**Product**
A self-driving indoor robot that carries food from the kitchen to the table on three trays, and brings dishes back.

**Who needs it and why**
A public catering service runs restaurants in hospitals, universities and town halls. Staff are short at lunch and walk most of their shift. The service buys by tender, and its own technicians do the repairs.

**Carrying**
- 10 kg on each of three levels
- Each level takes three 160 mm bowls side by side, with 160 mm clear height over the lower two
- Trays between 300 and 900 mm above the floor, reached from both sides and the back

**Driving**
- 1.2 m/s with full load; ramps of 5 degrees
- Turns on the spot in a 600 mm aisle
- Keeps driving over humps and hollows of 8 mm
- Fully loaded on a dry, flat floor, stops from full speed within 0.5 m, and within 1 m going down a ramp
- Sees chair legs and feet all round

**Size and mass**
- At most 1,300 mm high, so that staff see over it
- At most 55 kg empty

**People**
- Touchscreen of at least 9 inches, used standing; a 30 N press on it must not lift the robot
- A touch at floor level stops it while it creeps among guests
- A latching emergency stop that works without software

**Duty and environment**
- 12 hours on a charge, recharged within 4 hours
- Dry indoor rooms; spilled drinks must not reach the electronics; no cables outside

**Service**
- Fuses, circuit boards and battery changed on site with hand tools

**Volume and cost**
- 1,500 a year
- Factory cost of at most €3,800, for a tender price of about €8,500

## Design

## What the aisle and the load ask for

Full payload is 30 kg. With an empty robot of about 48.5 kg, 78.5 kg has to move. On a 5 degree ramp that takes 78.5 × 9.81 × sin 5° = 67 N, plus about 15 N to roll and 39 N to accelerate at 0.5 m/s²: 121 N in all.

In the 600 mm aisle I keep about 50 mm on each side for steering error, so the turning circle may be 500 mm. Three 160 mm bowls need a circle of 345 mm.

## Layouts weighed

| Choice | Option | At the brief's limits | Result |
|---|---|---|---|
| Outline | Square | A 500 mm turning circle leaves 354 mm sides; less a 60 mm column and the rims, the bowls no longer fit | Out |
| | Round | 410 mm trays fit | Chosen |
| Tray support | A post on each side | Blocks the sides from which guests reach | Out |
| | One column in front | Leaves about 298 degrees open | Chosen |
| Drive wheels | Fixed to the base with the casters | An 8 mm hollow leaves the tyres hanging | Out |
| | Springs carry the payload too | 294 N on 14 N/mm sinks the trays 21 mm | Out |
| | Sprung drives, payload on casters | Trays stay level, tyres stay loaded within their travel | Chosen |
| Motor | 100 mm gearmotor on the axle line | Reaches to 54 mm from the centre; the battery needs 62.5 | Out |
| | Motor in the hub | Leaves the middle free | Chosen |
| Base frame | Large aluminium casting | Needs an expensive tool | Out on cost |
| | Flat steel plates on pillars | No form tool; heavier, but low down | Chosen |

## Keeping the tyres on the floor

Two 165 mm wheels stand 350 mm apart, with four bought swivel casters round them. Each wheel trails on a swing arm whose pivot lies 90 mm ahead of the axle and 44 mm above the floor. Drive force therefore adds 44/90 of itself to the tyre load.

The spring has 2.5 mm wire, 17 working coils and a rate of 3.16 N/mm. Squeezed by 20 mm it gives 63 N. Through the lever this puts 63 × 134/90 = 94 N on the tyre; wheel and arm add 31 N, so each tyre presses with 125 N. Travel is 6.5 degrees each way, about 10 mm at the tyre, between a rubber buffer and a rubber washer.

The casters carry 770 − 250 = 520 N when loaded. If two of them take it all on an uneven floor, each has 260 N against a rating of 392 N.

## Torque at the wheel

- Needed: 121 N × 0.0825 m / 2 = 5.0 N·m per wheel. The motor gives 5 rated and 12 peak.
- Speed: 1.2 / 0.0825 = 14.5 rad/s, or 139 rpm, so no gearing is needed.
- Axle: if the robot hangs on its two drive wheels, 385 N acts 39 mm outside the clamp. That gives 15 N·m, or about 48 MPa in the flattened, hollow C45 section.
- Bearings: two 6003-2RS share the load. The inner one locates the wheel and the outer one slides against a wave washer.

## A gap for the lidar

A lidar on top would look over chairs and legs, so it stands in a 40 mm gap between base and deck. Four hollow posts cross the gap. They are 16 mm thick at scan height and hide about 20 degrees of the circle in all. Their 11 mm bores carry the harness, so no cable shows.

## Trays hung from one side

Two 25 × 25 × 3 mm tubes stand in the column. The upper trays' payload gives each tube 98 × 230 mm = 22.5 N·m. At the screw holes that is about 24 MPa.

Each upper tray lies on two 20 mm aluminium arms, keyed into an 8 mm carrier plate. With the whole load over one arm, the stress at its shoulder, round the tapped hole, is 98 × 209 / 765 = 27 MPa. The lowest tray stands on four pillars, which are the same part as the six in the base.

The tray rims are closed all round, because gaps for lifting the mat would let a spill run out. A tab on the mat lifts it instead, 24 mm wide and 10 mm high. It ends 2 mm below the rim's top, and leaves 14 mm between itself and the rim for a fingertip.

A bent 4 mm bracket carries on from the tubes through the neck into the head, and carries the shell that holds the 10.1 inch screen in its frame.

## Materials and processes at 1,500 a year

| Pieces | Material | Process | What it asks of the shape |
|---|---|---|---|
| Skirt, lid, deck and column covers | ABS | Injection moulding | Draft; 3 degrees where cavity meets core |
| Neck, head, trays | PC-ABS | Injection moulding | Even walls, ribs |
| Light diffusers | PC | Injection moulding | Thin, even walls |
| Mats; bumper | Silicone; EPDM | Compression moulding | Bumper ends open for the core |
| Base and deck plates | S235 | Laser, drilled in a jig | Flat parts |
| Head bracket, carrier plates | S355 | Laser; bracket bent | Inside bend radius 7.5 mm |
| Column frame | S355 uprights, S235 cross tubes and plates | Sawn or laser-cut, welded | Room for the welds |
| Posts, pillars, spring rods | 11SMnPb30 | Turning | Round, with milled flats on posts and rods |
| Swing arms | A356 | Gravity die casting, milling | Draft and 1.5 mm stock |
| Hub covers | A380 | Die casting, turning | Stock on the seats |
| Tray arms, hub rims | 6061-T6 | Turning, milling | Flats and tapped holes |

Motors, casters, battery, lidar, cameras, computers and switches are bought.

## Power, cables and stopping

The battery holds 25.6 V × 20 Ah = 512 Wh and sits low between the wheels. At a mean draw of 40 W it lasts 12.8 hours. Charging at 8 A takes 2.5 hours plus the taper.

The stop button has two break contacts. One drops the relay that feeds the drives. The other opens a line to both motor drivers, whose gates short the windings a second later, whatever the controllers do.

Motor leads leave through the hollow axles, with slack for the arms' travel. The harness for deck and head climbs through posts, column and neck.

## Building and opening it

Casters, drives, boards and battery go on the chassis plate first, then the top plate with lidar and posts, the skirt, and the deck. Column frame, rear shell and trays follow; neck and head close the job.

Each skirt half comes off after four screws and gives access to fuses and base boards; the front half stays tied to the bumper switches' leads until these are unplugged. A hatch under the lowest tray opens the deck. Two screws of each skirt half sit underneath and the battery leaves downwards, so for either job the robot must be raised or laid down; a stand for its 48.5 kg must be supplied. How it holds the tall, narrow robot safely, with the underside free, has to be worked out.

## Check against the brief

| Target | Verdict |
|---|---|
| 3 × 10 kg | To be load-tested; the stresses worked out above for tray arms and tubes are at most 27 MPa, against yields of about 240 in the arms and 355 in the tubes |
| Three 160 mm bowls | Met: 366 mm circle inside the mat's tab against 345 |
| 160 mm clear height | Met: 188 mm under the rubber ends of the arms |
| Trays at 300 to 900 mm | Met: rims at 354, 575 and 796 |
| Reach from sides and back | Met: about 298 degrees open |
| 1.2 m/s, 5 degree ramp | Met at steady speed, with 3.4 of the rated 5 N·m. Accelerating up the ramp takes the whole rating and a friction of about 0.4; to be tested |
| Turn in 600 mm | Met: 489 mm circle |
| 8 mm humps and hollows | Travel met where a tyre alone meets them, 9.9 mm at the shorter end. Missed where one side's casters stand on a hump and their tyre beside it: that tyre must drop 8 × (175 + 82.5) / 165 = 12.5 mm. The wider caster stance asked for below, or more travel, must cure this. Grip to be tested: a loaded start uphill with the tyres in an 8 mm hollow needs friction of about 0.6, and the small casters need more to climb a square edge from rest |
| Stop in 0.5 m; 1 m downhill | To be tested: 0.43 and 0.9 m at friction 0.6 |
| Sight all round | Chair legs: met, except in the posts' shadows. Feet: partly missed; the lidar scans about 200 mm up and sees shins, and only the cameras in front look lower. Distance sensors low in the skirt must cover sides, rear and the posts' shadows; how many has to be worked out |
| 1,300 mm, 55 kg | Met as drawn: 1,159 mm, 48.5 kg; the additions asked for below may weigh 6.5 kg in all |
| 9 inch screen | Met: 10.1 inch; for use standing, its middle is 1,045 mm up and it leans back 25 degrees |
| 30 N on the screen | Met on a level floor by calculation: front casters lift at about 35 N at the screen's top, empty, with the casters turned the worst way. Missed when it faces up a 5 degree ramp; there the controller keeps the screen locked, and after a stop the power button on the head's back restarts the robot instead. Is that enough for the buyer? |
| Touch stop when creeping | Missed in reverse: bumper and switches cover only the front half, so the rear needs its own, reaching out past the trays. Forwards to be tested; the neck's ledge lies under 9 mm behind the bumper's crest, and only about 3 at the ledge's corners |
| Emergency stop | Partly met by the circuit; to be tested. With hung controllers it rolls 1.2 m before the windings short, so the brakes asked for below must close at once |
| 12 hours; 4 hours' charge | To be tested; 12.8 with a new battery, less what the new brakes and distance sensors draw, and about 3 expected. What capacity an aged battery needs has to be worked out |
| Spills | To be tested; lips surround the lidar hole and hatch, and the tray rims are closed |
| No outside cables | Met: all run inside covers, posts and column |
| Hand-tool service | To be tried: the base boards' screws lie 78 mm under the top plate and need a short or angled driver. Skirt and battery: missed until there is the stand named above |
| €3,800 | Not costed; flat plates, repeated pillars and bought casters serve it. The sum must be drawn up before release, with all additions |

Trade-offs, and what must change:

- Tyre load hardly grows with payload, so a wet floor lengthens the stop. The controller slows the robot down for descents and when a tyre slips; the speeds have to be found by test.
- There is no holding brake. Switched off on a ramp, the robot can roll. Each drive wheel needs a spring-applied brake with a hand release. Holding takes 67 × 0.0825 / 2 = 2.8 N·m, the emergency stop more. Only 20 mm are free between hub and skirt, and less towards the arm, so the brake's place has to be worked out; for the 12 hours both brakes and the low distance sensors together may draw only 512 / 12 − 40 = 2.7 W on average.
- The bumper cannot stop it from full speed; lidar and cameras must, and when one fails the controller stops the robot.
- The casters stand only 160 to 170 mm apart. With the casters swivelled inwards, a sideways push of about 225 × 62 / 1,045 = 13 N at the empty robot's head starts it leaning on its springs. They must stand wider, with the swing arms moved to make room, and still withstand the 30 N press on the screen. In the round skirt the rear pair comes forward as it spreads, and eats into the 5 N to spare there; whether one stance serves both has to be worked out, and tipping tested.

The model that follows has no brakes, low distance sensors, rear bumper or wider caster stance yet, and it lacks the stand too. No robot can be released until they are built in and tested, and its stand is supplied.

design.py (build123d, millimetres) builds the pieces and their assembly, and ends with product, the parts list, where each made piece names the folder of its shop programs. Its other words: bodies: what moves as one, the first standing still; joins: how the copies of a body hold; joints: a tree, each at 0 in the pose drawn; stops: copies that meet at the end of a range; rolls: how it runs on the floor; springs: their two ends; cables: drawn only; order: each copy with the way it comes from, and how far; show: about six seconds of the product at work; along: threaded on before the wire is fixed; carries: the load of its use; yearly: how many are made in a year; spec: the ratings, loads, sizes and flows of such a product; drives: what moves each axis; tools: tool points with their payload. Part 1 of 4:

FILE: design.py
"""Three-tray food delivery robot on a round differential-drive base. It faces -Y; its left side is +X."""

import math
from functools import cache

from build123d import *


SIDES = (1, -1)  # left, right
CLEAR, SINK_D = {3: 3.4, 4: 4.5, 5: 5.5, 6: 6.6}, 13.5  # clearance holes to ISO 273; countersink for ISO 10642 M6


def pairs(*places):
    """Each place on the left, followed by its twin on the right."""
    return [(side * x, y) for x, y in places for side in SIDES]


def grid(x, y, across, along):
    """Four places at the corners of a rectangle about (x, y)."""
    return [(x + i * across / 2, y + j * along / 2) for j in SIDES for i in SIDES]


def polar(r, angle):
    """The place r from the centre, so many degrees round from the front."""
    return r * math.sin(math.radians(angle)), -r * math.cos(math.radians(angle))


# Mouldings
WALL, THIN_WALL, DRAFT, PIN_DRAFT = 3, 2.5, 1, 0.6
SHUT_DRAFT = 3  # of edges along which the cavity shuts on the core
INSIDE_R, ROOT_R = 2, 1.2  # inside corners between walls, and the roots of bosses
SEAM = 0.3  # gap between neighbouring covers

# Skirt, lid and bumper
SKIRT_Z, SKIRT_WALL, SKIRT_SEAM_Y, LID_Z, LID_Y = 25, 3.5, 18, 188, 14
SKIRT_FOOT = (233, SKIRT_Z, 0.047)  # radius, height, lean of the wall
SKIRT_CREASE = (105, 105, 105, 109, 127, 156, 171, 175, 175, 174, 173, 172, 171, 170)  # every 10 degrees from the front
SKIRT_TOP = (202, LID_Z, LID_Y)  # radius, height, offset to the rear
LID_R, LID_PLAY, LID_T, LEDGE_R = 198, 1, 2.5, 174
LID_SCREWS, NOTCH_RIM = pairs((139, -104), (139, 132)), 0.8
LID_SLOT = 1  # travel of the lid's screws in their slots, for its shrinkage
LUG_R, LUG_H, LUG_W, LUG_ANGLES = 214, 20, 32, (50, -50, 130, -130)
LUG_SCREWS = [polar(LUG_R, angle) for angle in LUG_ANGLES]
BUMPER_R, BUMPER_AHEAD, BUMPER_CREST, BUMPER_H, BUMPER_ARC, FOOT_BAND = 236.5, 8, 1.5, 17, 187, 0.8  # its axis lies ahead of the skirt's, so that it leads column and neck
BUMPER_SKIN, BUMPER_LIP, BUMPER_RIB = 1.8, 2.4, 2
RIBBON_W, RIBBON_T, RIBBON_ARC, RIBBON_GAP, RIBBON_Z, RIBBON_LEAD_X = 9, 1.6, 91, 0.2, SKIRT_Z + BUMPER_H / 2, 34  # the bumper's two switches
SENSOR_Z, SENSOR_SLOT, RECESS_Z, RECESS, RECESS_Y = 117, (76, 9), 119, (92, 24), -212
RECESS_ROOT, RECESS_MOUTH = (205, -7), (235, 8)  # ahead of the centre, and growth
LENSES = [(x, 0) for x in (-29, -6, 12, 29)]
CAP_Z, CAP_D, CAP_HOLE, CAP_TAB = 110, 35, 31, (13, 30)  # the tab's width, and its reach from the middle
TETHER_AT, TETHER_D, TETHER_L, TETHER_HOLE = 20.5, 2.4, 22, 3.2

# Deck
DECK_Z, DECK_TOP_Z, PEDESTAL_Z = 228, 315, 331
DECK_FOOT = (226.5, DECK_Z, 0.02)
DECK_CREASE = (237, 237, 238, 250, 272, 287, 291)
DECK_TOP = (201, DECK_TOP_Z, 12)
PEDESTAL_R, PEDESTAL_Y = 186, 22
HATCH, HATCH_Y, HATCH_LIP, GATE_PADS = (160, 236), 17, 2, pairs((120, 0))
UNDERSIDE_R, LIGHT_R, LIGHT_ARC, CHANNEL_W, CHANNEL_H, CHANNEL_WALL = 222.5, 172, 200, 18, 5.5, 1.8
UNDERSIDE_SCREWS = [polar(155, a) for a in (0, 70, -70, 125, -125, 180)]
POST_D, POST_FLANGE, POST_FLARE, REAR_FOOT_H = 16, 22, 4, 21  # the rear posts' feet stand out of the lid
POST_BORE, POST_THREAD, POST_HOLE, POST_FOOT_H, POST_HEAD_H = 11, 16, 17, 6, 3
FRONT_POSTS, REAR_POSTS = pairs((162, -114)), pairs((90, 152))
POSTS = FRONT_POSTS + REAR_POSTS

# Trays
TRAY_D, TRAY_H, TRAY_Y, TRAY_PITCH = 410, 20, 36, 221
TRAY_Z = [354 + k * TRAY_PITCH for k in range(3)]  # tops of the rims
TRAY_DEPTH, TRAY_FOOT, RIM_T = 14, 23, 3.5
MAT_D, MAT_T, RIB_PITCH, RIB_W, RIB_H = 400, 2, 9, 6, 0.8
MAT_TAB, MAT_TAB_Y = (24, 4, 10), 185  # width, thickness, height; it stands between the bowls and the rim
RIB_FOCI, RIB_BORDER_Y = ((-160, -100), (105, -120)), -40  # the ribs ring two points, and run straight behind the border on the right
ARM_X, ARM_D, ARM_DROP, ARM_END_Y, TRAY_SCREW_Y = 95, 20, 31.5, 194, 90
ARM_Z = [z - ARM_DROP for z in TRAY_Z[1:]]
TRAY_SCREWS, SLEEVE_D, SLEEVE_L, SLEEVE_HEAD = grid(0, 0, 2 * ARM_X, 2 * TRAY_SCREW_Y), 9, 4, (11.5, 1)

# Column
COLUMN_W, COLUMN_TIP_Z, COLUMN_TOP_Z, COLUMN_CORNER = 242, 221, 932, 95  # its tip hangs below the deck's edge, and above the lidar's view
COLUMN_FRONT_Y, COLUMN_SEAM_Y, COLUMN_BACK_Y = -232, -174, -170
COLUMN_R, DOME_Z, BACK_R = 180, 815, 700  # convex front, start of its domed top, concave back
STRIP_X, STRIP_Z, STRIP_L, STRIP_FLARE, DIFFUSER_T, DIFFUSER_PLAY = 95, 588, 373, 17, 2, 0.9
SHELL_SCREWS, SHELL_BOSS_Y, SHELL_SLOT = pairs((82, 372), (82, 660), (82, 858)), -188, 0.8  # x and z
BACK_SCREW_X, LAMP, LAMP_DROP = 22, (60, 10), 34

# Neck: its own frame lies on the front face, X across, Y up along the lean, Z out of the face
NECK_Y, NECK_Z, NECK_LEAN = -213, 882, 36
NECK = Pos(0, NECK_Y, NECK_Z) * Rot(90 - NECK_LEAN, 0, 0)
NECK_W, NECK_L, NECK_SEAM, NECK_T, NECK_BACK_FROM = 114, 108, 16, 34, 26
LEDGE = ((-2, 0), (-17, 16), (-31, 6))  # root, tip and chin, along and out
PANEL_W, PANEL_FROM, LENS_AT, LENS_D, LENS_RING, DIMPLE_AT, DIMPLE_D = 50, 14, 39, 17, 22, (18, 22), 7
NECK_SCREWS, LENS_SCREWS, LEDGE_SCREWS = pairs((36, 68)), pairs((14, LENS_AT)), pairs((47, -16))
NECK_WINDOW, NECK_WINDOW_AT, NECK_BAND = (72, 7), -1, (9, 0.5)  # a sunken band down either edge: width, depth

# Head: its own frame lies in the middle of the face
HEAD_Y, HEAD_Z, HEAD_TILT = -135, 1045, 25
HEAD = Pos(0, HEAD_Y, HEAD_Z) * Rot(90 - HEAD_TILT, 0, 0)
HEAD_W, HEAD_H, HEAD_CROWN, HEAD_CORNER = 299, 205, 6.5, 46
BEZEL_T, HEAD_T, BEZEL_RIM, GLASS_T, PANEL = 12, 60, 10, 1.8, (229, 149, 6)  # 10.1 inch panel
BEZEL_SCREWS, HEAD_SCREWS = grid(0, 0, 248, 108), grid(0, 0, 150, 100)
BUTTON_AT, MICROPHONE_AT, BEZEL_STEP, SIDE_PANEL, SIDE_PANEL_AT, SIDE_BAR = (-100, -50), (100, -50), (2.5, 0.6), (90, 20, 0.6), (12, -33), 2
HUMP_Z, HUMP_FRONT_Y, HUMP_Y, HUMP_TOP_W, HUMP_W, HUMP_H, HUMP_FALL, TURRET_D, BROW_SLOPE = 1139, -84, -22, 150, 200, 30, 12, 42, 52
STOP_AT, STOP_HOLE, STOP_TRAVEL, TOP_WINDOW_AT, TOP_WINDOW_D, TOP_PANEL = (46, -35), 16.2, 4, (-46, -39), 20, (54, 24, 0.4)
TAB_Z, HUMP_SCREW_X, TOP_CAMERA_PITCH = 1125, 9, 18

# Frame
CHASSIS_Z, CHASSIS_T, PLATE_T, TOP_T, SHEET_T = 68, 8, 6, 4, 2
CHASSIS_R, TOP_R, DECK_PLATE_R = 226, 198, 213
PILLAR_D, PILLAR_L = 16, 90
CHASSIS_TOP = CHASSIS_Z + CHASSIS_T
TOP_Z = CHASSIS_TOP + PILLAR_L
DECK_PLATE_TOP = PEDESTAL_Z - WALL - PILLAR_L
DECK_PLATE_Z = DECK_PLATE_TOP - PLATE_T
PILLARS = pairs((127, -137), (160, 114), (98, 78))
DECK_PILLARS = [(x, y + TRAY_Y) for x, y in TRAY_SCREWS]
TUBE, TUBE_WALL, UPRIGHT_X, UPRIGHT_Y, UPRIGHT_TOP = 25, 3, 46, -193.5, 835
FOOT_TOP, FRAME_Y = DECK_PLATE_TOP + PLATE_T, UPRIGHT_Y + TUBE / 2  # FRAME_Y: the uprights' rear faces
FOOT, FOOT_Y, FOOT_R, FOOT_SCREWS = (176, 128, 8), -170, 217.5, pairs((75, -165), (75, -120), (18, -165))  # trimmed 2 clear of the deck cover, and 4 or more outside the uprights for their welds
GUSSET, TIE, TIE_WALL, TIE_Z = (60, 55), 20, 2, (430, 650)
CARRIER, CARRIER_PITCH, SPIGOT_D, SPIGOT_L, ARM_KEY = (220, 40, 8), 22, 14, 7.5, (3, 6, 1.8)  # the key: width, length, depth in the spigot
CARRIER_Y = FRAME_Y + CARRIER[2]
BRACKET_T, BRACKET_Z, BRACKET_SCREW_Z, BRACKET_NECK, BRACKET_HEAD, BRACKET_TAB_Y = 4, 790, (800, 824), 22, 42, -57

# Drive wheels and suspension
WHEEL_D, TRACK, RIM_D, RIM_BORE, RIM_W = 165, 350, 136, 120, 42
AXLE_Z = WHEEL_D / 2
COVER_T, COVER_PCD, COVER_SCREWS = 3.5, 128, 6
BEARING, BEARING_AT, SEAL = (17, 35, 10), 16, (17, 30, 5)  # 6003-2RS and its lip seal
STACK, STATOR_D, STATOR_SEAT, STATOR_AT, KEY = 20, 105, 20, 2, (4, 11)
AXLE_END, AXLE_D, AXLE_FLATS, AXLE_BORE = -68, 16, 13, 8
BEARING_FIT, SLIDING_FIT, STATOR_FIT = BEARING[0] + 0.005, BEARING[0] - 0.012, STATOR_SEAT + 0.03  # k5, g6 and p6
WAVE_GAP, WAVE_FREE = 1, 1.3  # the inner bearing locates the wheel; the outer one slides, on a wave washer
TEETH, HALL_ANGLES, HALL_SENSOR = 27, (60, 100, 140), (1.6, 3, 4)  # slots 120 electrical degrees apart
LEAD_X, LEAD_Z, LEAD_CLIP_Y = 86.5, 134, -50  # where the motor's lead rises, and where it is held
LEAD_NOTCH_X, LEAD_NOTCH_FRONT, LEAD_NOTCH_Y = 80, -4, 15  # room in the chassis plate for the lead's bend as the arm droops
# The body stands on four casters and two springs. Each drive wheel trails on a swing arm, and its spring presses it on the floor with 125 N, over 10 mm up and down.
# The pivot lies above the floor and ahead of the tyre, so the tyre's push presses it down harder as the robot speeds up or climbs.
SWING_X, SWING_W, PIVOT_Y, PIVOT_Z, PIVOT_D, BUSH_D, SWING = 124, 24, -90, 44, 10, 12, 6.5
CLAMP_PITCH, CLAMP_T = 32, 8
NOSE_Z, NOSE_T, ROD_Y, ROD_D, ROD_BODY, ROD_SLOT = 68, 8, 44, 8, 14, (10, 18)
FORK_T, FORK_GAP, FORK_ENDS, FORK_SCREW_Y, FORK_DOWEL_Y, DOWEL = 3, 26.6, (-17, 35), (-1, 19), (-11, 29), (5, 10)
DOWEL_SLOT = (DOWEL[0] + 0.04, 1)  # width and travel, for the fork's rear dowel
SPRING_D, SPRING_WIRE, SPRING_COILS, SPRING_FREE = 22, 2.5, 17, 118  # 3.2 N/mm, 63 N at ride height
SPRING_L = TOP_Z - NOSE_Z
BUFFER_D, BUFFER_BORE, BUFFER_L, STOP_WASHER_D, REBOUND_T = 15, 7.8, 14, 18, 3
BUFFER_Z = PIVOT_Z + (ROD_Y - PIVOT_Y + BUFFER_D / 3) * math.tan(math.radians(SWING)) + (NOSE_Z - PIVOT_Z) / math.cos(math.radians(SWING))
DROOP_Z = PIVOT_Z - (ROD_Y - PIVOT_Y + STOP_WASHER_D / 2) * math.tan(math.radians(SWING)) + (NOSE_Z - NOSE_T - PIVOT_Z) / math.cos(math.radians(SWING))
ROD_Z = DROOP_Z - REBOUND_T  # the spring rod's lower shoulder
FRONT_CASTERS, REAR_CASTERS = pairs((80, -163)), pairs((85, 157))
CASTERS, CASTER_D, CASTER_TRAIL, CASTER_HOLES, CASTER_PLATE, CASTER_T = FRONT_CASTERS + REAR_CASTERS, 50, 20, 40, 52, 2.5
CASTER_SCREWS = [p for x, y in CASTERS for p in grid(x, y, CASTER_HOLES, CASTER_HOLES)]
GUARD_Y, GUARD_Z, GUARD_D, GUARD_HOLES = -196, 25, 40, (38, 22)

# Supply and electronics
BATTERY, BATTERY_Y, BATTERY_Z, BATTERY_PLUG, PAD_T = (125, 175, 122), 20, 34, (-50, 98), 2
CRADLE_W, CRADLE_L, CRADLE_FLANGE, CRADLE_HOLES, STRAP_HOLES = 127, 178, 25, pairs((82, -32), (82, 32)), pairs((82, 0))
STRAP_W = 40
STRAP_Y = LEAD_NOTCH_Y + STRAP_W / 2  # the strap's feet stand behind the motors' leads
CRADLE_SCREWS, STRAP_SCREWS = [[(x, y + middle) for x, y in places] for places, middle in ((CRADLE_HOLES, BATTERY_Y), (STRAP_HOLES, STRAP_Y))]
BATTERY_VOLTS, PEAK_AMPS, BOARD_T, BOARD_CORNER, BOARD_MARGIN, STANDOFF_L = 25.6, 15, 1.6, 3, 4, 10
POWER_BOARD, POWER_AT, POWER_HOLES = (180, 80), (0, 154), [*pairs((48, -35), (86, 36)), (0, 36)]
MAIN_FUSE_AT = (-28, -20)
DRIVER_BOARD, DRIVER_AT = (108, 84), pairs((58, -126))
LIGHT_BOARD, LIGHT_AT = (100, 60), (0, -62)
POWER_PLUGS = {
    "battery": (BATTERY_PLUG[0], -20), "switch": (-6, -20), "right drive": (52, -21), "left drive": (69, -21), "charger": (-68, 8), "gauge": (-30, -34), "right bus": (-63, -34), "left bus": (63, -34),
    "deck supply": (66, 25), "deck bus": (-60, 34), "deck stop": (-48, 34), "left drop": (74, 34), "right drop": (-74, 34),
}
DRIVER_PLUGS = {"supply": (-40, 27), "motor": (18, 32), "encoder": (-14, 36), "bus": (-47, 2), "bumper": (16, -36), "front drop": (26, -36), "side drop": (38, -36)}
LIGHT_PLUGS = {
    "supply": (34, 23), "computer": (13, 24), "host": (-14, 24), "deck stop": (-26, 24), "bus": (-37, 24), "left strip": (32, -24), "lamps": (16, -24), "head": (-1, -24), "stop": (-16, -24),
    "right strip": (-32, -24), "base light": (44, -8), "button": (-44, -8), "left speaker": (44, 6), "right speaker": (-44, 6),
}
COMPUTER, COMPUTER_AT, COMPUTER_HOLES = (130, 110, 48), (0, 76), (144, 80)
SPEAKERS, SPEAKER_PITCH, SPEAKER_HOLE = pairs((140, 50)), 60, 40
LIDAR_D, LIDAR_HOLES = 64, 56
CAMERA_Y, CAMERA_PITCH, CAMERA_FOOT = -178, 45, pairs((34, -194))
SOCKET_Y, SOCKET_FOOT, SOCKET_HOLE, SOCKET_SCREWS = 220, pairs((13, 205)), 24, [(-9.5, 12), (9.5, -12)]  # D-size cut-out for an XLR socket
SWITCH, SWITCH_AT, SWITCH_BUSH, SWITCH_LEVER = (30, 18, 19), (-42, 206), (12, 13), 17  # it stands on the chassis; its lever hangs inside the skirt, and throws sideways
SWITCH_TERMINALS, SWITCH_TERMINAL = pairs((9, 0)), (7, 8)
DROP_SENSORS = pairs((55, -205), (178, -112), (72, 205))  # ahead of the front casters, ahead of the tyres, behind the rear casters
LEAD_HOLES, LEAD_HOLE = pairs((RIBBON_LEAD_X, -211)), 12  # for the bumper's leads
LIDAR_HOLE_AT, LIDAR_HOLE, LIGHT_HOLE_AT, LIGHT_HOLE = (-130, -78), 24, polar(LIGHT_R, 92), 8  # no board lies under the lidar lead's hole
DISPLAY_AT, DISPLAY_HOLES = (0, -8), (90, 60)


def board_holes(size, at=(0, 0)):
    return grid(*at, size[0] - 2 * BOARD_MARGIN, size[1] - 2 * BOARD_MARGIN)


POWER_STANDOFFS = [(POWER_AT[0] + x, POWER_AT[1] + y) for x, y in POWER_HOLES]
DRIVER_STANDOFFS = [p for at in DRIVER_AT for p in board_holes(DRIVER_BOARD, at)]
DECK_STANDOFFS = board_holes(LIGHT_BOARD, LIGHT_AT)
SPEAKER_SCREWS = [(x, y + side * SPEAKER_PITCH / 2) for x, y in SPEAKERS for side in SIDES]
FORK_SCREWS, FORK_DOWELS = [pairs(*[(SWING_X, PIVOT_Y + y) for y in places]) for places in (FORK_SCREW_Y, FORK_DOWEL_Y)]
RODS = pairs((SWING_X, ROD_Y))
UP = (Align.CENTER, Align.CENTER, Align.MIN)
CUT, KEEP = Mode.SUBTRACT, Mode.INTERSECT


# ---------------------------------------------------------------- plain shapes


def tan(degrees):
    return math.tan(math.radians(degrees))


def block(x0, x1, y0, y1, z0, z1):
    return Solid.make_box(x1 - x0, y1 - y0, z1 - z0, Plane((x0, y0, z0)))


def rod(d, z0, z1, at=(0, 0)):
    return Solid.make_cylinder(d / 2, abs(z1 - z0), Plane((*at, min(z0, z1))))


def peg(d, z0, z1, at=(0, 0), draft=PIN_DRAFT):
    """A drafted boss or core pin, d across at z0 and narrowing towards z1; a negative draft widens it."""
    plane = Plane((*at, z0), z_dir=(0, 0, z1 - z0))
    return Solid.make_cone(d / 2, d / 2 - abs(z1 - z0) * tan(draft), abs(z1 - z0), plane)


def turned(profile, arc=360):
    """The profile (radius, height) turned about Z; an arc of it is centred on the front."""
    with BuildPart() as part:
        with BuildSketch(Plane.XZ.rotated((0, 0, -90 - arc / 2 if arc < 360 else 0))):
            Polygon(*[p[:2] for p in profile], align=None)
            round_corners(profile)
        revolve(axis=Axis.Z, revolution_arc=arc)
    return part.part


def round_corners(points):
    """Rounds the open sketch at those of the points that carry a radius as their third number."""
    for x, y, r in (p for p in points if len(p) == 3):
        fillet(vertices().sort_by_distance((x, y, 0))[0], r)


def outline(*points):
    """A polygon; a third number rounds that corner."""
    with BuildSketch() as sketch:
        Polygon(*[p[:2] for p in points], align=None)
        round_corners(points)
    return sketch.sketch if sketch.sketch.faces()[0].normal_at().Z > 0 else Sketch([-sketch.sketch.faces()[0]])


def symmetric(*points):
    """An outline from its half on +X."""
    return outline(*points, *[(-p[0], *p[1:]) for p in reversed(points)])


def stadium(length, width):
    with BuildSketch() as sketch:
        SlotOverall(length, width)
    return sketch.sketch


def slot(width, travel, angle):
    """A hole drawn out by the travel, at that angle to X."""
    with BuildSketch() as sketch:
        SlotCenterToCenter(travel, width, rotation=angle) if travel else Circle(width / 2)
    return sketch.sketch


def rounded(length, width, r):
    with BuildSketch() as sketch:
        RectangleRounded(length, width, r)
    return sketch.sketch


def prism(sketch, plane, depth, draft=0):
    """The sketch on that plane, drawn out along its normal and narrowing by the draft."""
    with BuildPart() as part:
        extrude(plane * sketch, amount=depth, taper=draft)
    return part.part


def strip(points, t, r):
    """The section of bent sheet whose middle runs through the points; r is the inside radius."""
    line = [Vector(*p) for p in points]
    ways = [(b - a).normalized() for a, b in zip(line, line[1:])]
    flanks = []
    for side in SIDES:
        flank = []
        for p, a, b in zip(line, ways[:1] + ways, ways + ways[-1:]):
            q = p + Vector(-a.Y - b.Y, a.X + b.X) * (side * t / 2 / (1 + a.dot(b)))
            turn = a.cross(b).Z * side
            flank.append((q.X, q.Y) if abs(turn) < 1e-6 else (q.X, q.Y, r if turn > 0 else r + t))
        flanks.append(flank)
    return outline(*flanks[1], *flanks[0][::-1])


def holes(places, d, z0=-1, z1=20):
    return [rod(d, z0, z1, at) for at in places]


def tapped(d, pitch, thread, depth):
    """A blind tapped hole from Z = 0 downwards, with the drill's point."""
    core = (d - pitch) / 2
    return turned([(0, 1), (d / 2, 1), (d / 2, -thread), (core, -thread), (core, -depth), (0, -depth - core * tan(31))])


REARWARD = Rot(-90, 0, 0)  # turns Z to the rear and Y downwards
FORWARD = Rot(90, 0, 0)  # turns Z to the front and Y upwards
FLIP = Rot(180, 0, 0)


# ---------------------------------------------------------------- base covers


def blend(before, corner, after, r):
    """Start, middle and end of the curve that rounds a corner."""
    corner = Vector(corner)
    a, b = (corner - before).normalized(), (Vector(after) - corner).normalized()
    lead = r * tan(a.get_angle(b) / 2)
    return [(p.X, p.Y) for p in (corner - a * lead, corner + (b - a) * lead / 4, corner + b * lead)]


@cache
def shouldered(foot, crease, top, wall=0.0, deep=0.0, drop=0.0, corner=0.0):
    """A leaning round wall that breaks at a crease into a shoulder, up to a flat top.
    With wall and deep, the room inside it; drop carries it on below its foot, and corner rounds its crease and its top edge."""
    (r0, z0, lean), (top_r, top_z, top_y) = foot, top
    sections = []
    for k in range(36):
        x, y = polar(1, 10 * k)
        z1 = crease[min(k, 36 - k, len(crease) - 1)]
        r1, r2 = r0 - (z1 - z0) * lean, top_y * y + math.sqrt(top_r**2 - (top_y * x) ** 2)
        slope = (r1 - r2) / (top_z - z1)
        inset = wall * math.hypot(1, slope)
        knee = z1 - (inset - wall) / (slope - lean)
        section = ((r0 - wall + drop * lean, z0 - drop), (r0 - wall - (knee - z0) * lean, knee), (r2 - inset + deep * slope, top_z - deep))
        if corner:
            section = (section[0], *blend(*section, corner), *blend(*section[1:], (0, top_z - deep), corner))
        sections.append([Vector(r * x, r * y, z) for r, z in section])
    rings = [Wire([Edge.make_spline(list(ring), periodic=True, parameters=list(range(37)))]) for ring in zip(*sections)]
    if not corner:
        return Solid.make_loft(rings, ruled=True)
    bands = [Shell.make_loft(rings[first:last + 1], ruled=last - first == 1).face() for first, last in ((0, 1), (1, 3), (3, 4), (4, 6))]
    return Solid(Shell([Face(rings[0]), *bands, Face(rings[-1])]))


def skirt_room(wall=SKIRT_WALL, drop=2):
    """The inside of the skirt, which bulges in behind the sensor recess."""
    with BuildPart() as bulge:
        for ahead, grow in (RECESS_ROOT, RECESS_MOUTH):
            half, r = RECESS[0] / 2 + grow + 0.8 * wall, (RECESS[1] + grow) / 2 + wall
            with BuildSketch(Plane.XZ.offset(ahead)):
                add(symmetric((half - 0.2, RECESS_Z - r, r), (half + 0.6, RECESS_Z + 40)))
        loft(ruled=True)
        split(bisect_by=Plane((0, RECESS_Y + 0.75 * wall, SENSOR_Z), z_dir=(0, -1, tan(DRAFT))))
    with BuildPart() as room:
        add(shouldered(SKIRT_FOOT, SKIRT_CREASE, SKIRT_TOP, wall, LID_T + wall, drop, INSIDE_R))
        add(bulge.part, mode=CUT)
    return room.part


def sensor_recess():
    with BuildPart() as recess:
        for ahead, grow in (RECESS_ROOT, RECESS_MOUTH):
            with BuildSketch(Plane.XZ.offset(ahead)):
                with Locations((0, RECESS_Z)):
                    SlotOverall(RECESS[0] + 2 * grow, RECESS[1] + grow)
        loft(ruled=True)
        split(bisect_by=Plane.XZ.offset(-RECESS_Y))
    return recess.part


def sensor_slot():
    return prism(Pos(0, SENSOR_Z) * stadium(*SENSOR_SLOT), Plane.XZ.offset(200), 70)


def cap_hole():
    return REARWARD * rod(CAP_HOLE, 215, 270, (0, -CAP_Z))


def tether_hole():
    return REARWARD * rod(TETHER_HOLE, 215, 270, (0, TETHER_AT - CAP_Z))


def lead_notches():
    """In the skirt's edge, behind the bumper."""
    notch = symmetric((2.6, SKIRT_Z - 1), (2, RIBBON_Z + 2.5, 1))
    return [prism(Pos(side * RIBBON_LEAD_X, 0) * notch, Plane.XZ.offset(220), 20) for side in SIDES]


def skirt_outside(z):
    r, foot, lean = SKIRT_FOOT
    return r - (z - foot) * lean


def foot_band():
    """It carries the bumper's line on round the rear."""
    low, top = skirt_outside(SKIRT_Z), SKIRT_Z + BUMPER_H
    section = [(low - 1, SKIRT_Z), (low + FOOT_BAND, SKIRT_Z), (skirt_outside(top - 1) + FOOT_BAND, top - 1), (skirt_outside(top) - 0.3, top + 0.3), (low - 2, top)]
    return Rot(0, 0, 180) * turned(section, 357 - BUMPER_ARC)


def round_front_posts(shape, deep, draft):
    """The shape, with its Y towards the centre, sunk from above the lid."""
    return [prism(shape, Plane((x, y, LID_Z + 1), x_dir=(-y, x, 0), z_dir=(0, 0, 1)), -deep, draft) for x, y in FRONT_POSTS]


def post_notches():
    """Keyholes in the shoulder round the front posts, open towards the lid."""
    return round_front_posts(symmetric((18, -19, 17), (19, 4, 8), (30, 16)), 18, 20)


def notch_rims():
    """A raised rim follows each keyhole over the shoulder."""
    fields = round_front_posts(symmetric((19, -17, 17), (22, 2, 8), (34, 15)), 24, -3)
    return [field & shouldered(SKIRT_FOOT, SKIRT_CREASE, SKIRT_TOP, -NOTCH_RIM) for field in fields]


def post_slots():
    """Behind each front post the ledge is open, so that the front half slides off past it."""
    return [prism(Pos(x, y + 60) * Rot(0, 0, 90) * stadium(120 + POST_D, POST_FLANGE + 2), Plane.XY.offset(LID_Z + 1), -18, SHUT_DRAFT) for x, y in FRONT_POSTS]


SKIRT_SEAM = Plane((0, SKIRT_SEAM_Y, SKIRT_Z), z_dir=(0, 1, tan(SHUT_DRAFT)))  # from the bumper's end to near the lid's middle, so that either half comes off sideways


@cache
def skirt_body():
    """The skirt with its hollow filled."""
    with BuildPart() as body:
        add([shouldered(SKIRT_FOOT, SKIRT_CREASE, SKIRT_TOP), *notch_rims()])
        add(rod(2 * (LID_R + LID_PLAY), LID_Z - LID_T, LID_Z + 1, (0, LID_Y)), mode=CUT)  # seat of the lid
        add(post_notches() + post_slots(), mode=CUT)
        add([sensor_recess(), sensor_slot(), cap_hole(), tether_hole(), *lead_notches()], mode=CUT)
        add(foot_band())
    return body.part


@cache
def skirt_hollow():
    """Its room, with the opening in the lid's ledge, round the bosses for the lid's screws."""
    seat = LID_Z - LID_T
    with BuildPart() as hollow:
        add([skirt_room(), rod(2 * LEDGE_R, TOP_Z, seat, (0, LID_Y)), *holes(REAR_POSTS, POST_FLANGE + 4, TOP_Z, seat)])
        add([peg(7.5, TOP_Z + TOP_T, seat - 1, at, -DRAFT) for at in LID_SCREWS], mode=CUT)
        add([peg(3.8, TOP_Z + TOP_T - 1, seat, at) for at in LID_SCREWS])
    return hollow.part


@cache
def skirt_shell():
    with BuildPart() as skirt:
        add(skirt_body())
        add(skirt_hollow(), mode=CUT)
    return skirt.part


def make_skirt_front():
    with BuildPart() as half:
        add(skirt_shell())
        split(bisect_by=SKIRT_SEAM, keep=Keep.BOTTOM)
    return half.part


def make_skirt_rear():
    with BuildPart() as half:
        add(skirt_shell())
        split(bisect_by=SKIRT_SEAM.offset(SEAM))
    return half.part


def skirt_inside(z):
    return skirt_outside(z) - SKIRT_WALL


def lug_width():
    return prism(Pos(0, -LUG_R) * rounded(LUG_W, 60, 3), Plane.XY.offset(CHASSIS_Z - LUG_H), LUG_H, SHUT_DRAFT)


def make_skirt_lug():
    """An angle bonded inside the skirt, and screwed up against the chassis plate."""
    top, low, under = CHASSIS_Z, CHASSIS_Z - LUG_H, CHASSIS_Z - WALL
    back, heel = skirt_inside(top) - 0.05, skirt_inside(low) - 0.05
    with BuildPart() as lug:
        add(turned([(LUG_R - 7, top), (LUG_R - 7.1, under), (back - WALL, under, 1.5), (heel - THIN_WALL, low), (heel, low), (back, top)]))
        add(lug_width(), mode=KEEP)
        add(rod(5, low, top, polar(LUG_R, 0)), mode=CUT)
    return lug.part


def on_the_skirt(*points):
    """A section given as (distance from the skirt's wall, height)."""
    return [(skirt_outside(z) + 0.05 + out, z) for out, z in points]


def bumper_ring():
    """The bumper's outside, about its own axis: a crest between two drafted lips."""
    land, low, top = BUMPER_R - BUMPER_CREST, SKIRT_Z, SKIRT_Z + BUMPER_H
    with BuildPart() as body:
        with BuildSketch(Plane.XZ):
            with BuildLine():
                Polyline((land, low + 0.4), (land - 12, low), (land - 12, top), (land, top - 0.8))
                ThreePointArc((land, top - 0.8), (BUMPER_R, RIBBON_Z), (land, low + 0.4))
            make_face()
        revolve(axis=Axis.Z)
    return body.part


def bumper_chambers():
    """Above and below the rib."""
    skin, lip, rib = BUMPER_R - BUMPER_SKIN, BUMPER_H / 2 - BUMPER_LIP, BUMPER_RIB / 2
    section = [(skin, rib - 0.2), (skin - BUMPER_CREST / 2, lip - 0.6), (skin - 14, lip), (skin - 14, rib - 0.6)]
    return [turned([(r, RIBBON_Z + way * z) for r, z in section]) for way in SIDES]


def behind_the_bumper():
    """The skirt, and the room for the ribbon switches on it."""
    low, high, deep = RIBBON_Z - RIBBON_W / 2 - 0.3, RIBBON_Z + RIBBON_W / 2 + 0.3, RIBBON_T + 0.05
    wall = on_the_skirt((0, SKIRT_Z - 1), (0, low), (deep, low), (deep, high), (0, high), (0, SKIRT_Z + BUMPER_H + 1))
    return turned([(0, wall[0][1]), *wall, (0, wall[-1][1])])


def make_bumper():
    """A hollow crescent of soft rubber. A touch on its crest presses the rib on to a ribbon switch; then rib and lips fold."""
    with BuildPart() as bumper:
        with Locations((0, -BUMPER_AHEAD)):
            add(bumper_ring())
            add(bumper_chambers(), mode=CUT)
        add(behind_the_bumper(), mode=CUT)
        add(turned([(200, 0), (260, 0), (260, 60), (200, 60)], BUMPER_ARC), mode=KEEP)
    return bumper.part


def make_base_window():
    """A flat pane, so that it bends no line of sight."""
    with BuildPart() as window:
        extrude(stadium(SENSOR_SLOT[0] - 0.1, SENSOR_SLOT[1] - 0.1), amount=SHEET_T)
    return window.part


PLUG_R, BEAD, BEAD_SLOPE = CAP_HOLE / 2 - 0.2, 0.7, 35
BEAD_Z = -SKIRT_WALL - 0.3 - BEAD / tan(BEAD_SLOPE)
CAP_PROFILE = [
    (0, 1.5), (CAP_D / 2 - 1, 1.4), (CAP_D / 2, 0.8), (CAP_D / 2, 0), (PLUG_R, 0), (PLUG_R, -SKIRT_WALL - 0.3), (PLUG_R + BEAD, BEAD_Z), (PLUG_R + BEAD, BEAD_Z - 0.3),
    (PLUG_R - 0.3, -7), (PLUG_R - 1.8, -7), (PLUG_R - 2, -0.7), (0, -0.7),
]
TAB_SOLE, TAB_T = [(PLUG_R, 0), (TETHER_AT + 2.5, 0), (CAP_TAB[1], 4)], 1.3  # along Y, and off the skirt


def make_socket_cap():
    """Its bead catches behind the wall. Its tab, at +Y, stands off the skirt for a finger; under the tab a barbed tether slides in a hole."""
    r, barb = TETHER_D / 2, TETHER_HOLE / 2 + 0.4
    with BuildPart() as cap:
        add(prism(outline(*TAB_SOLE, *[(y, z + TAB_T) for y, z in reversed(TAB_SOLE)]), Plane.YZ.offset(-10), 20))
        add(prism(rounded(CAP_TAB[0], 2 * CAP_TAB[1] - 0.2, 5), Plane.XY, 10), mode=KEEP)
        add(turned(CAP_PROFILE))
        add(Pos(0, TETHER_AT) * turned([(0, 1), (r, 1), (r, 4 - TETHER_L), (barb, 3.8 - TETHER_L), (barb, 3.2 - TETHER_L), (0.8, -TETHER_L), (0, -TETHER_L)]))
    return cap.part


def make_base_lid():
    """Its top is Z = 0, and its origin lies over the robot's centre."""
    with BuildPart() as lid:
        add(peg(2 * LID_R, -LID_T, 0, (0, LID_Y), DRAFT))
        add([peg(POST_FLANGE + 10, -1, 2.5, at, 25) for at in REAR_POSTS])
        add(peg(LIDAR_D + 8, -1, 5, draft=5))  # keeps spills out of the lidar's hole
        for r in (70, 110, 148):  # stiffening rings
            add(Pos(0, LID_Y) * turned([(r - 0.9, -1), (r - 0.7, -5.5), (r + 0.7, -5.5), (r + 0.9, -1)]))
        add(holes(POSTS, POST_FLANGE + 1.5, -10) + [peg(LIDAR_D + 3, -LID_T - 1, 6)], mode=CUT)
        add(holes(LID_SCREWS, 6 + LID_SLOT, -1), mode=CUT)
        for x, y in LID_SCREWS:  # the slots point to the lid's middle, and so centre it
            add(prism(Pos(x, y) * slot(CLEAR[3], LID_SLOT, math.degrees(math.atan2(y - LID_Y, x))), Plane.XY, -10), mode=CUT)
    return lid.part


def deck_body(wall=0.0, drop=0.0):
    with BuildPart() as body:
        add(shouldered(DECK_FOOT, DECK_CREASE, DECK_TOP, wall, wall, drop, INSIDE_R if wall else 0))
        add(Pos(0, PEDESTAL_Y) * pedestal(wall))
    return body.part


def pedestal(wall):
    """The round rise under the lowest tray, blended into the deck; with wall, the room inside it."""
    foot, top = DECK_TOP_Z - wall, PEDESTAL_Z - wall
    root, edge = [(PEDESTAL_R - 2 - wall + (PEDESTAL_Z - z) * tan(8), z) for z in (foot, top)]
    low, high = blend((PEDESTAL_R + 5, foot), root, edge, (WALL + wall) / 2), blend(root, edge, (0, top), max(4 - wall, WALL / 2))
    with BuildPart() as rise:
        with BuildSketch(Plane.XZ):
            with BuildLine():
                Polyline(high[2], (0, top), (0, foot - 2), (low[0][0], foot - 2), low[0])
                Bezier(low[0], root, low[2])
                Line(low[2], high[0])
                Bezier(high[0], edge, high[2])
            make_face()
        revolve(axis=Axis.Z)
    return rise.part


def frame_opening():
    """Where the uprights leave the deck, under the column's shells."""
    half = UPRIGHT_X + TUBE / 2 + 7
    return prism(symmetric((half, -260), (half, FRAME_Y + 5, 7)), Plane.XY.offset(PEDESTAL_Z + 5), FOOT_TOP - PEDESTAL_Z - 6, SHUT_DRAFT)


def hatch(grow=0.0, deep=WALL + 1):
    """The way to computer and light board, and their vent, under the lowest tray; its lip keeps spills out."""
    return prism(Pos(0, HATCH_Y) * rounded(HATCH[0] + 2 * grow, HATCH[1] + 2 * grow, 15 + grow), Plane.XY.offset(PEDESTAL_Z - deep), deep + HATCH_LIP, DRAFT)


def make_deck_cover():
    with BuildPart() as cover:
        add([deck_body(), hatch(2, 1)])
        add([peg(4.5, PEDESTAL_Z - 1, PEDESTAL_Z + HATCH_LIP, at, 5) for at in GATE_PADS])  # pads for the gates
        add(deck_body(WALL, 2), mode=CUT)
        add([frame_opening(), hatch()], mode=CUT)
        add([Pos(x, y, PEDESTAL_Z - WALL) * turned([(8.3, 1), (8.7, -4), (10.2, -4), (10.4, 1)]) for x, y in DECK_PILLARS])  # sockets for the pillars
        add(holes(DECK_PILLARS, SLEEVE_D + 0.6, PEDESTAL_Z - 10, PEDESTAL_Z + 1), mode=CUT)
    return cover.part


def make_deck_underside():
    """Its lower face is Z = 0."""
    high = DECK_PLATE_Z - DECK_Z
    with BuildPart() as under:
        add(turned([(0, 0), (UNDERSIDE_R, 0), (UNDERSIDE_R - 0.3, 5), (UNDERSIDE_R - 2.3, 5), (UNDERSIDE_R - 2.5, THIN_WALL), (0, THIN_WALL)]))
        add([peg(11, 1, high, at, 5) for at in UNDERSIDE_SCREWS])
        add(holes(UNDERSIDE_SCREWS, CLEAR[4]) + holes(POSTS, POST_FLANGE + 1.5) + holes([LIGHT_HOLE_AT], LIGHT_HOLE + 2), mode=CUT)
        with BuildSketch():
            with Locations(*SPEAKERS):
                with GridLocations(6, 1, 5, 1):
                    SlotOverall(28, 2.5, rotation=90)
        extrude(amount=high, mode=CUT)
    return under.part


def light_channel(wall=0.0, top=0.0):
    r, half, low = LIGHT_R, CHANNEL_W / 2 - wall, wall - CHANNEL_H
    return turned([(r - half, top), (r - half + 0.8, low), (r + half - 0.8, low), (r + half, top)], LIGHT_ARC - 2 * math.degrees(wall / r))


def make_base_diffuser():
    """An arc of opal channel under the deck, over the blue light strip; its rim is Z = 0."""
    with BuildPart() as diffuser:
        add(light_channel())
        with BuildSketch():
            for x, y in UNDERSIDE_SCREWS[:3]:
                with Locations(Pos(x, y) * Rot(0, 0, math.degrees(math.atan2(y, x))) * Pos(2, 0)):
                    RectangleRounded(16, 14, 3)
        extrude(amount=-2)
        add(light_channel(CHANNEL_WALL, 1), mode=CUT)
        add(holes(UNDERSIDE_SCREWS[:3], CLEAR[4], -5), mode=CUT)
    return diffuser.part


# ---------------------------------------------------------------- column covers


def column_outline(inset):
    return Pos(0, (COLUMN_TIP_Z + COLUMN_TOP_Z) / 2) * rounded(COLUMN_W - 2 * inset, COLUMN_TOP_Z - COLUMN_TIP_Z - 2 * inset, COLUMN_CORNER - inset)


def rim_of(faces):
    """The edges round a patch of faces."""
    edges = [e for face in faces for e in face.edges()]
    return [e for e in edges if sum(e.is_same(other) for other in edges) == 1]


@cache
def column_front_body(inset=0.0):
    """A convex shield with a domed top and a rounded edge; it reaches back past the seam."""
    r, axis_y = COLUMN_R - inset, COLUMN_FRONT_Y + COLUMN_R
    with BuildPart() as barrel:
        with BuildSketch(Plane.YZ.shift_origin((0, axis_y, 0))):
            with BuildLine():
                Polyline((0, DOME_Z + r), (0, 0), (r, 0), (r, DOME_Z))
                RadiusArc((r, DOME_Z), (0, DOME_Z + r), -r)
            make_face()
        revolve(axis=Axis((0, axis_y, 0), (0, 0, 1)))
    with BuildPart() as body:
        add(prism(column_outline(inset - 14 * tan(DRAFT)), Plane.XZ.offset(-COLUMN_SEAM_Y - 14), 90, DRAFT))
        add(barrel.part, mode=KEEP)
        fillet(rim_of([f for f in body.faces() if f.normal_at().Y < -0.5]), 8 - inset)
    return body.part


@cache
def column_back_body(inset=0.0):
    """A shallow dish, hollowed to follow the trays; it reaches forward past the seam."""
    with BuildPart() as body:
        add(prism(column_outline(inset - 14 * tan(DRAFT)), Plane.XZ.offset(-COLUMN_SEAM_Y + 14), -50, DRAFT))
        add(rod(2 * (BACK_R + inset), 0, 1000, (0, COLUMN_BACK_Y + BACK_R)), mode=CUT)
        fillet(rim_of([f for f in body.faces() if f.normal_at().Y > 0.5]), 5 - inset)
    return body.part


def deck_envelope():
    return shouldered(DECK_FOOT, DECK_CREASE, DECK_TOP, -SEAM, -SEAM, 50)


def under_column_back():
    """The deck with a joint's gap round it; its top leans, as the back shell's lower edge does."""
    deck = shouldered(DECK_FOOT, DECK_CREASE, DECK_TOP, -SEAM, -5, 10)
    return deck.split(Plane((0, COLUMN_SEAM_Y, DECK_TOP_Z + SEAM), z_dir=(0, tan(SHUT_DRAFT), -1)))


def before_seam():
    return block(-300, 300, -400, COLUMN_SEAM_Y, 100, 1100)


def strip_notch(side, play=0.0):
    """The cut-out for a side light, flaring towards the column's edge."""
    x, half, out = STRIP_X + play, STRIP_L / 2 - play, COLUMN_W / 2 + 10
    flare = STRIP_FLARE * (out - STRIP_X) / (COLUMN_W / 2 - STRIP_X)
    points = [(x, half, 24), (x, -half, 24), (out, -half - flare), (out, half + flare)]
    return prism(outline(*[(side * p[0], STRIP_Z + p[1], *p[2:]) for p in points]), Plane.XZ.offset(-COLUMN_SEAM_Y - 1), 60, SHUT_DRAFT)


def neck_notch_front():
    """The seat of the neck in the front shell: its floor falls with the neck's chin."""
    half = NECK_W / 2 + SEAM
    chin = (NECK * Pos(0, LEDGE[2][0] - 1.7, -NECK_SEAM)).position
    with BuildPart() as notch:
        add(prism(symmetric((half + 0.8, chin.Z - 1), (half + 0.8, 1000)), Plane.XZ.offset(-COLUMN_SEAM_Y - 1), 80, DRAFT))
        split(bisect_by=Plane(chin, z_dir=(0, tan(NECK_LEAN - 3), 1)))
    return notch.part


def neck_notch_mouth():
    """Near the seam, where the shell's top edge runs along the pull, the seat's sides lean more"""
    half = NECK_W / 2 + SEAM + 1.3
    return prism(symmetric((half, COLUMN_TOP_Z - 30), (half, COLUMN_TOP_Z + 3)), Plane.XZ.offset(-COLUMN_SEAM_Y - 1), 14, SHUT_DRAFT)

def neck_notch_back():
    foot = (NECK * Pos(0, NECK_BACK_FROM, -NECK_T)).position.Z - 2
    return prism(symmetric((NECK_W / 2 + 1, foot, 3), (NECK_W / 2 + 1, 1000)), Plane.XZ.offset(-COLUMN_SEAM_Y + 1), -25, SHUT_DRAFT)


def make_column_front():
    with BuildPart() as shell:
        add(column_front_body())
        add(column_front_body(WALL), mode=CUT)
        add(before_seam(), mode=KEEP)
        add(deck_envelope(), mode=CUT)
        add([strip_notch(side) for side in SIDES] + [neck_notch_front(), neck_notch_mouth()], mode=CUT)
        for x, z in SHELL_SCREWS:
            add(FORWARD * peg(8, -SHELL_BOSS_Y, 230, (x, z), -PIN_DRAFT) & column_front_body(WALL / 2))
            add(FORWARD * peg(3.4, -SHELL_BOSS_Y - 1, 230, (x, z)) & column_front_body(WALL + 0.5), mode=CUT)
    return shell.part


def shell_wells(grow=0.0):
    """Screw wells in the back shell."""
    return [REARWARD * peg(8.8 + grow, SHELL_BOSS_Y + 3 - grow / 2, -150, (x, -z), -DRAFT) for x, z in SHELL_SCREWS]


def make_column_back():
    with BuildPart() as shell:
        add(column_back_body())
        add(column_back_body(THIN_WALL), mode=CUT)
        add(before_seam(), mode=CUT)
        add([under_column_back(), neck_notch_back()], mode=CUT)
        add([REARWARD * peg(12.6, SHELL_BOSS_Y - 1.5, COLUMN_BACK_Y + x * x / 2 / BACK_R - 1.2, (x, -z), -DRAFT) for x, z in SHELL_SCREWS])
        fillet(shell.edges(Select.NEW), ROOT_R)
        for x, z in SHELL_SCREWS:  # the middle pair of sockets sets the front shell's height; the others are slots, for the two shells' shrinkage
            travel = 0 if z == SHELL_SCREWS[2][1] else SHELL_SLOT
            for d, y in ((8.5, SHELL_BOSS_Y), (4.7, -150)):
                add(REARWARD * prism(Pos(x, -z) * slot(d, travel, 90), Plane.XY.offset(SHELL_BOSS_Y - 2), y - SHELL_BOSS_Y + 2), mode=CUT)
        add(shell_wells(), mode=CUT)
        for z in ARM_Z:
            for side in SIDES:
                add(REARWARD * rod(11, CARRIER_Y, COLUMN_BACK_Y - 1, (side * BACK_SCREW_X, -z)))
                add([REARWARD * rod(d, -180, -150, (side * x, -z)) for d, x in ((5, BACK_SCREW_X), (ARM_D + 1.5, ARM_X))], mode=CUT)
                add(REARWARD * rod(8.6, COLUMN_BACK_Y - 0.5, -150, (side * BACK_SCREW_X, -z)), mode=CUT)
            add(prism(Pos(0, z - LAMP_DROP) * stadium(*LAMP), Plane.XZ.offset(160), 20), mode=CUT)
    return shell.part


def make_side_diffuser():
    """The left one, in place; turned over, it is the right one."""
    lip = block(STRIP_X - 4, STRIP_X + 4, -240, -180, STRIP_Z - STRIP_L / 2 + 16, STRIP_Z + STRIP_L / 2 - 16)
    with BuildPart() as diffuser:
        add(strip_notch(1, DIFFUSER_PLAY) & column_front_body())
        add(column_front_body(DIFFUSER_T) - lip, mode=CUT)
        add(lip & column_front_body(WALL + 0.05))  # lip behind the front shell
        add(column_front_body(WALL + 1.4), mode=CUT)
        add(before_seam(), mode=KEEP)
    return diffuser.part


# ---------------------------------------------------------------- neck and head covers


def neck_width(inset, way):
    """The neck's width, narrowing from its seam to the front (1) or the back (-1)."""
    half = NECK_W / 2 - inset
    section = symmetric((half + 30 * tan(1.5), -NECK_SEAM - 30 * way), (half - 50 * tan(1.5), -NECK_SEAM + 50 * way))
    return prism(section, Plane.XZ.offset(-150), 250)


def neck_length(start, way):
    """The length of the front (1) or the back (-1) half; its ends, in head and column, lean."""
    lean, far = 50 * tan(SHUT_DRAFT), 50 * way - NECK_SEAM
    return prism(outline((start - 1, -NECK_SEAM), (NECK_L + 1, -NECK_SEAM), (NECK_L + 1 - lean, far), (start - 1 + lean, far)), Plane.YZ.offset(-70), 140)


@cache
def neck_front_body(inset=0.0, sunk=0.0):
    root, tip, chin = LEDGE
    with BuildSketch() as side:
        add(outline((130, -40), (130, 0), (*root, 9), (*tip, 5.5), (*chin, 5.5), (chin[0] - (chin[1] + 40) * tan(3), -40)))
        if inset or sunk:
            offset(amount=-inset - sunk)
    with BuildPart() as body:
        add(prism(side.sketch, Plane.YZ.offset(-70), 140))
        add(neck_width(inset, 1), mode=KEEP)
        flanks = [f for f in body.faces() if abs(f.normal_at().X) > 0.9]
        fillet([e for f in flanks for e in f.edges() if e.center().Z > -30 and e.center().Y < 120], 5 - inset - sunk)
    return body.part


def neck_window(play=0.0):
    """The opening for the camera that looks down from the ledge."""
    return prism(Pos(0, NECK_WINDOW_AT) * stadium(NECK_WINDOW[0] - play, NECK_WINDOW[1] - play), Plane.XZ.offset(-LEDGE[2][0] - 6), 50)


def make_neck_front():
    with BuildPart() as neck:
        add([neck_front_body(sunk=NECK_BAND[1]), neck_front_body() & neck_width(NECK_BAND[0], 1)])
        add(prism(symmetric((PANEL_W / 2 + 1, PANEL_FROM - 1, 9), (PANEL_W / 2 + 1, 120)), Plane.XY.offset(-0.5), 1.7, 40))
        add(peg(LENS_RING, 1, 2, (0, LENS_AT), 30))
        add(peg(DIMPLE_D, 1.3, 0.5, DIMPLE_AT, 45), mode=CUT)
        add(neck_front_body(THIN_WALL), mode=CUT)
        add(neck_length(-70, 1), mode=KEEP)
        for places, d, pilot, z, floor in ((NECK_SCREWS, 6.5, 2.8, -BRACKET_NECK, -2.6), (LENS_SCREWS, 5, 1.8, -10, -2.6), (LEDGE_SCREWS, 5.6, 2.3, -4, 11)):
            for at in places:
                add(peg(d, z, 20, at, -PIN_DRAFT) & neck_front_body(THIN_WALL / 2))
                add(peg(pilot, z - 1, floor, at), mode=CUT)
        add([rod(LENS_D, -5, 5, (0, LENS_AT)), neck_window()], mode=CUT)
    return neck.part


def neck_back_body(inset=0.0):
    with BuildPart() as body:
        add(block(-70, 70, 0, 130, inset - NECK_T, -5))
        add(neck_width(inset, -1), mode=KEEP)
        fillet(body.edges().filter_by(Axis.Y).group_by(Axis.Z)[0], 6 - inset)
    return body.part


def neck_wells(grow=0.0):
    return [peg(7.6 + grow, -NECK_T - 1, grow / 2 - BRACKET_NECK - BRACKET_T - 3, at, 2) for at in NECK_SCREWS]


def make_neck_back():
    with BuildPart() as neck:
        add(neck_back_body())
        add(neck_back_body(THIN_WALL), mode=CUT)
        add(neck_length(NECK_BACK_FROM, -1), mode=KEEP)
        add([peg(11.5, -BRACKET_NECK - BRACKET_T, 1 - NECK_T, at, -2) for at in NECK_SCREWS])
        add(neck_wells() + holes(NECK_SCREWS, 3.9, -50), mode=CUT)
    return neck.part


def head_outline(inset=0.0, chin=0.0):
    """A rectangle with bowed sides and round corners; chin draws its lower edge up."""
    a, b = HEAD_W / 2 - inset, HEAD_H / 2 - inset - chin / 2
    x, y = a - HEAD_CROWN, b - HEAD_CROWN
    with BuildSketch() as face:
        with BuildLine():
            for side in SIDES:
                ThreePointArc((side * x, -side * y), (side * a, 0), (side * x, side * y))
                ThreePointArc((side * x, side * y), (0, side * b), (-side * x, side * y))
        make_face()
        fillet(face.vertices(), HEAD_CORNER - inset)
    return Pos(0, chin / 2) * face.sketch


@cache
def bezel_body(inset=0.0, deep=0.0):
    past = 2 if inset else 0
    with BuildPart() as body:
        add(prism(head_outline(inset - past * tan(4)), Plane.XY.offset(-BEZEL_T - past), BEZEL_T + past - deep, 4))
        fillet(body.edges().group_by(Axis.Z)[-1], 5 - inset)
    return body.part


@cache
def head_back_body(inset=0.0):
    past = 2 if inset else 0
    with BuildPart() as body:
        for z in (past - BEZEL_T, inset - HEAD_T):
            deep = -BEZEL_T - z
            with BuildSketch(Plane.XY.offset(z)):
                add(head_outline(inset + deep * tan(6), deep * tan(14)))
        loft(ruled=True)
        fillet(body.edges().group_by(Axis.Z)[0], 10 - inset)
    return body.part


def brow(inset=0.0):
    """The bezel's top sweeps up to the hump, and closes its mouth."""
    upright = math.cos(math.radians(HEAD_TILT))
    top = (HUMP_Z - HEAD_Z) / upright + BEZEL_T * tan(HEAD_TILT) - inset / math.cos(math.radians(BROW_SLOPE))
    section = symmetric((HUMP_W / 2, 70), (HUMP_W / 2, top - HUMP_FALL / upright), (HUMP_TOP_W / 2, top, 30))
    return prism(section, Plane.XY.offset(-BEZEL_T), 8 - 1.5 * inset, BROW_SLOPE)


def make_head_bezel():
    with BuildPart() as bezel:
        add([bezel_body(), brow()])
        add([bezel_body(THIN_WALL, 4.2), brow(THIN_WALL)], mode=CUT)
        add(prism(head_outline(BEZEL_RIM), Plane.XY.offset(-GLASS_T - 0.2), 5), mode=CUT)  # seat of the cover glass
        add(prism(head_outline(BEZEL_RIM - BEZEL_STEP[0]), Plane.XY.offset(-BEZEL_STEP[1]), 5), mode=CUT)
        add(prism(rounded(PANEL[0] + 2, PANEL[1] + 2, 2), Plane.XY, -10), mode=CUT)
        add([peg(7, -22, -3, at, -PIN_DRAFT) for at in BEZEL_SCREWS])
        add([peg(2.8, -23, -4.5, at) for at in BEZEL_SCREWS], mode=CUT)
    return bezel.part


def head_notches():
    """Openings in the back shell: for the neck below, and under the hump above."""
    neck = symmetric((NECK_W / 2 + 2.3, -130), (NECK_W / 2 + 2.3, -77))
    hump = symmetric((70, 87, 5), (70, 130))
    return [prism(neck, Plane.XY.offset(1 - BEZEL_T), -41.5, SHUT_DRAFT), prism(hump, Plane.XY.offset(1 - BEZEL_T), -55, SHUT_DRAFT)]


def bezel_wells(grow=0.0):
    return [peg(7.2 + grow, -25 + grow / 2, -HEAD_T - 2, at, -DRAFT) for at in BEZEL_SCREWS]


def side_panels(grow=0.0):
    """A shallow field on either side of the head, parted by a bar, and the room outside it."""
    length, width, deep = SIDE_PANEL
    field, middle = Pos(*SIDE_PANEL_AT) * rounded(length, width, 5), SIDE_PANEL_AT[0]
    bar = block(-HEAD_W, HEAD_W, middle - SIDE_BAR / 2, middle + SIDE_BAR / 2, -HEAD_T, 0) & head_back_body()
    return [prism(field, Plane.YZ.offset(side * (HEAD_W / 2 - 15)), side * (20 + grow)) - head_back_body(deep) - bar for side in SIDES]


def make_head_back():
    with BuildPart() as shell:
        add(head_back_body())
        add(head_back_body(THIN_WALL), mode=CUT)
        add(head_notches() + side_panels(), mode=CUT)
        for at in BEZEL_SCREWS:
            add(peg(11.2, -20.5, -HEAD_T, at, -DRAFT) & head_back_body(THIN_WALL / 2))
            add([rod(7.4, -22, -20, at), rod(3.9, -30, -20, at)], mode=CUT)
        add(bezel_wells(), mode=CUT)
        add([peg(7, -BRACKET_HEAD - BRACKET_T, 1 - HEAD_T, at, -DRAFT) for at in HEAD_SCREWS])
        add([peg(2.8, 1 - BRACKET_HEAD - BRACKET_T, THIN_WALL - HEAD_T, at) for at in HEAD_SCREWS], mode=CUT)
        add([rod(19.2, -70, -50, BUTTON_AT), rod(2, -70, -50, MICROPHONE_AT)], mode=CUT)
    return shell.part


@cache
def hump_body(inset=0.0):
    """The level hump on the head. Its top falls to the rear by the draft, and is HUMP_Z high at the bezel."""
    front = HUMP_FRONT_Y
    with BuildSketch() as section:
        add(symmetric((HUMP_W / 2, HUMP_Z - 70), (HUMP_W / 2, HUMP_Z - HUMP_FALL, 10), (HUMP_TOP_W / 2, HUMP_Z, 30)))
        if inset:
            offset(amount=-inset)
    with BuildPart() as body:
        add(prism(section.sketch, Plane.XZ.offset(-front), front - HUMP_Y + inset, DRAFT))
        split(bisect_by=Plane((0, HUMP_Y, HUMP_Z - HUMP_H + inset), z_dir=(0, -tan(20), 1)))
        fillet([e for e in body.edges() if e.center().Y > front + 1 and (e.center().Y > HUMP_Y - inset - 0.1 or e.center().Z < HUMP_Z - 25)], 4.5 - inset)
        add(turret(inset))
    return body.part


def turret(inset):
    """The round swelling under the stop button."""
    r = TURRET_D / 2 - inset
    with BuildPart() as body:
        add(hump_top(STOP_AT) * turned([(0, -inset), (r, -inset, 1.5 - inset / 2), (r, -HUMP_H - 10), (0, -HUMP_H - 10)]))
        split(bisect_by=Plane((0, HUMP_Y, HUMP_Z - HUMP_H + inset), z_dir=(0, -tan(20), 1)))
        if inset == THIN_WALL:
            fillet(body.faces().sort_by(Axis.Z)[0].edges(), ROOT_R)
    return body.part


def hump_top(at):
    """The place on the hump's top face over (x, y)."""
    return Pos(*at, HUMP_Z - (at[1] - HUMP_FRONT_Y) * tan(DRAFT)) * Rot(-DRAFT, 0, 0)


def head_envelope():
    """The head with a joint's gap round it, and all that lies before its seam."""
    with BuildPart() as envelope:
        add(head_back_body(-0.2))
        add(block(-200, 200, -200, 200, -BEZEL_T - 0.2, 80))
    return HEAD * envelope.part


def top_panel(high=1.0):
    """The flat field round the top window."""
    length, width, deep = TOP_PANEL
    return hump_top(TOP_WINDOW_AT) * prism(rounded(length, width, 4), Plane.XY.offset(-deep), deep + high)
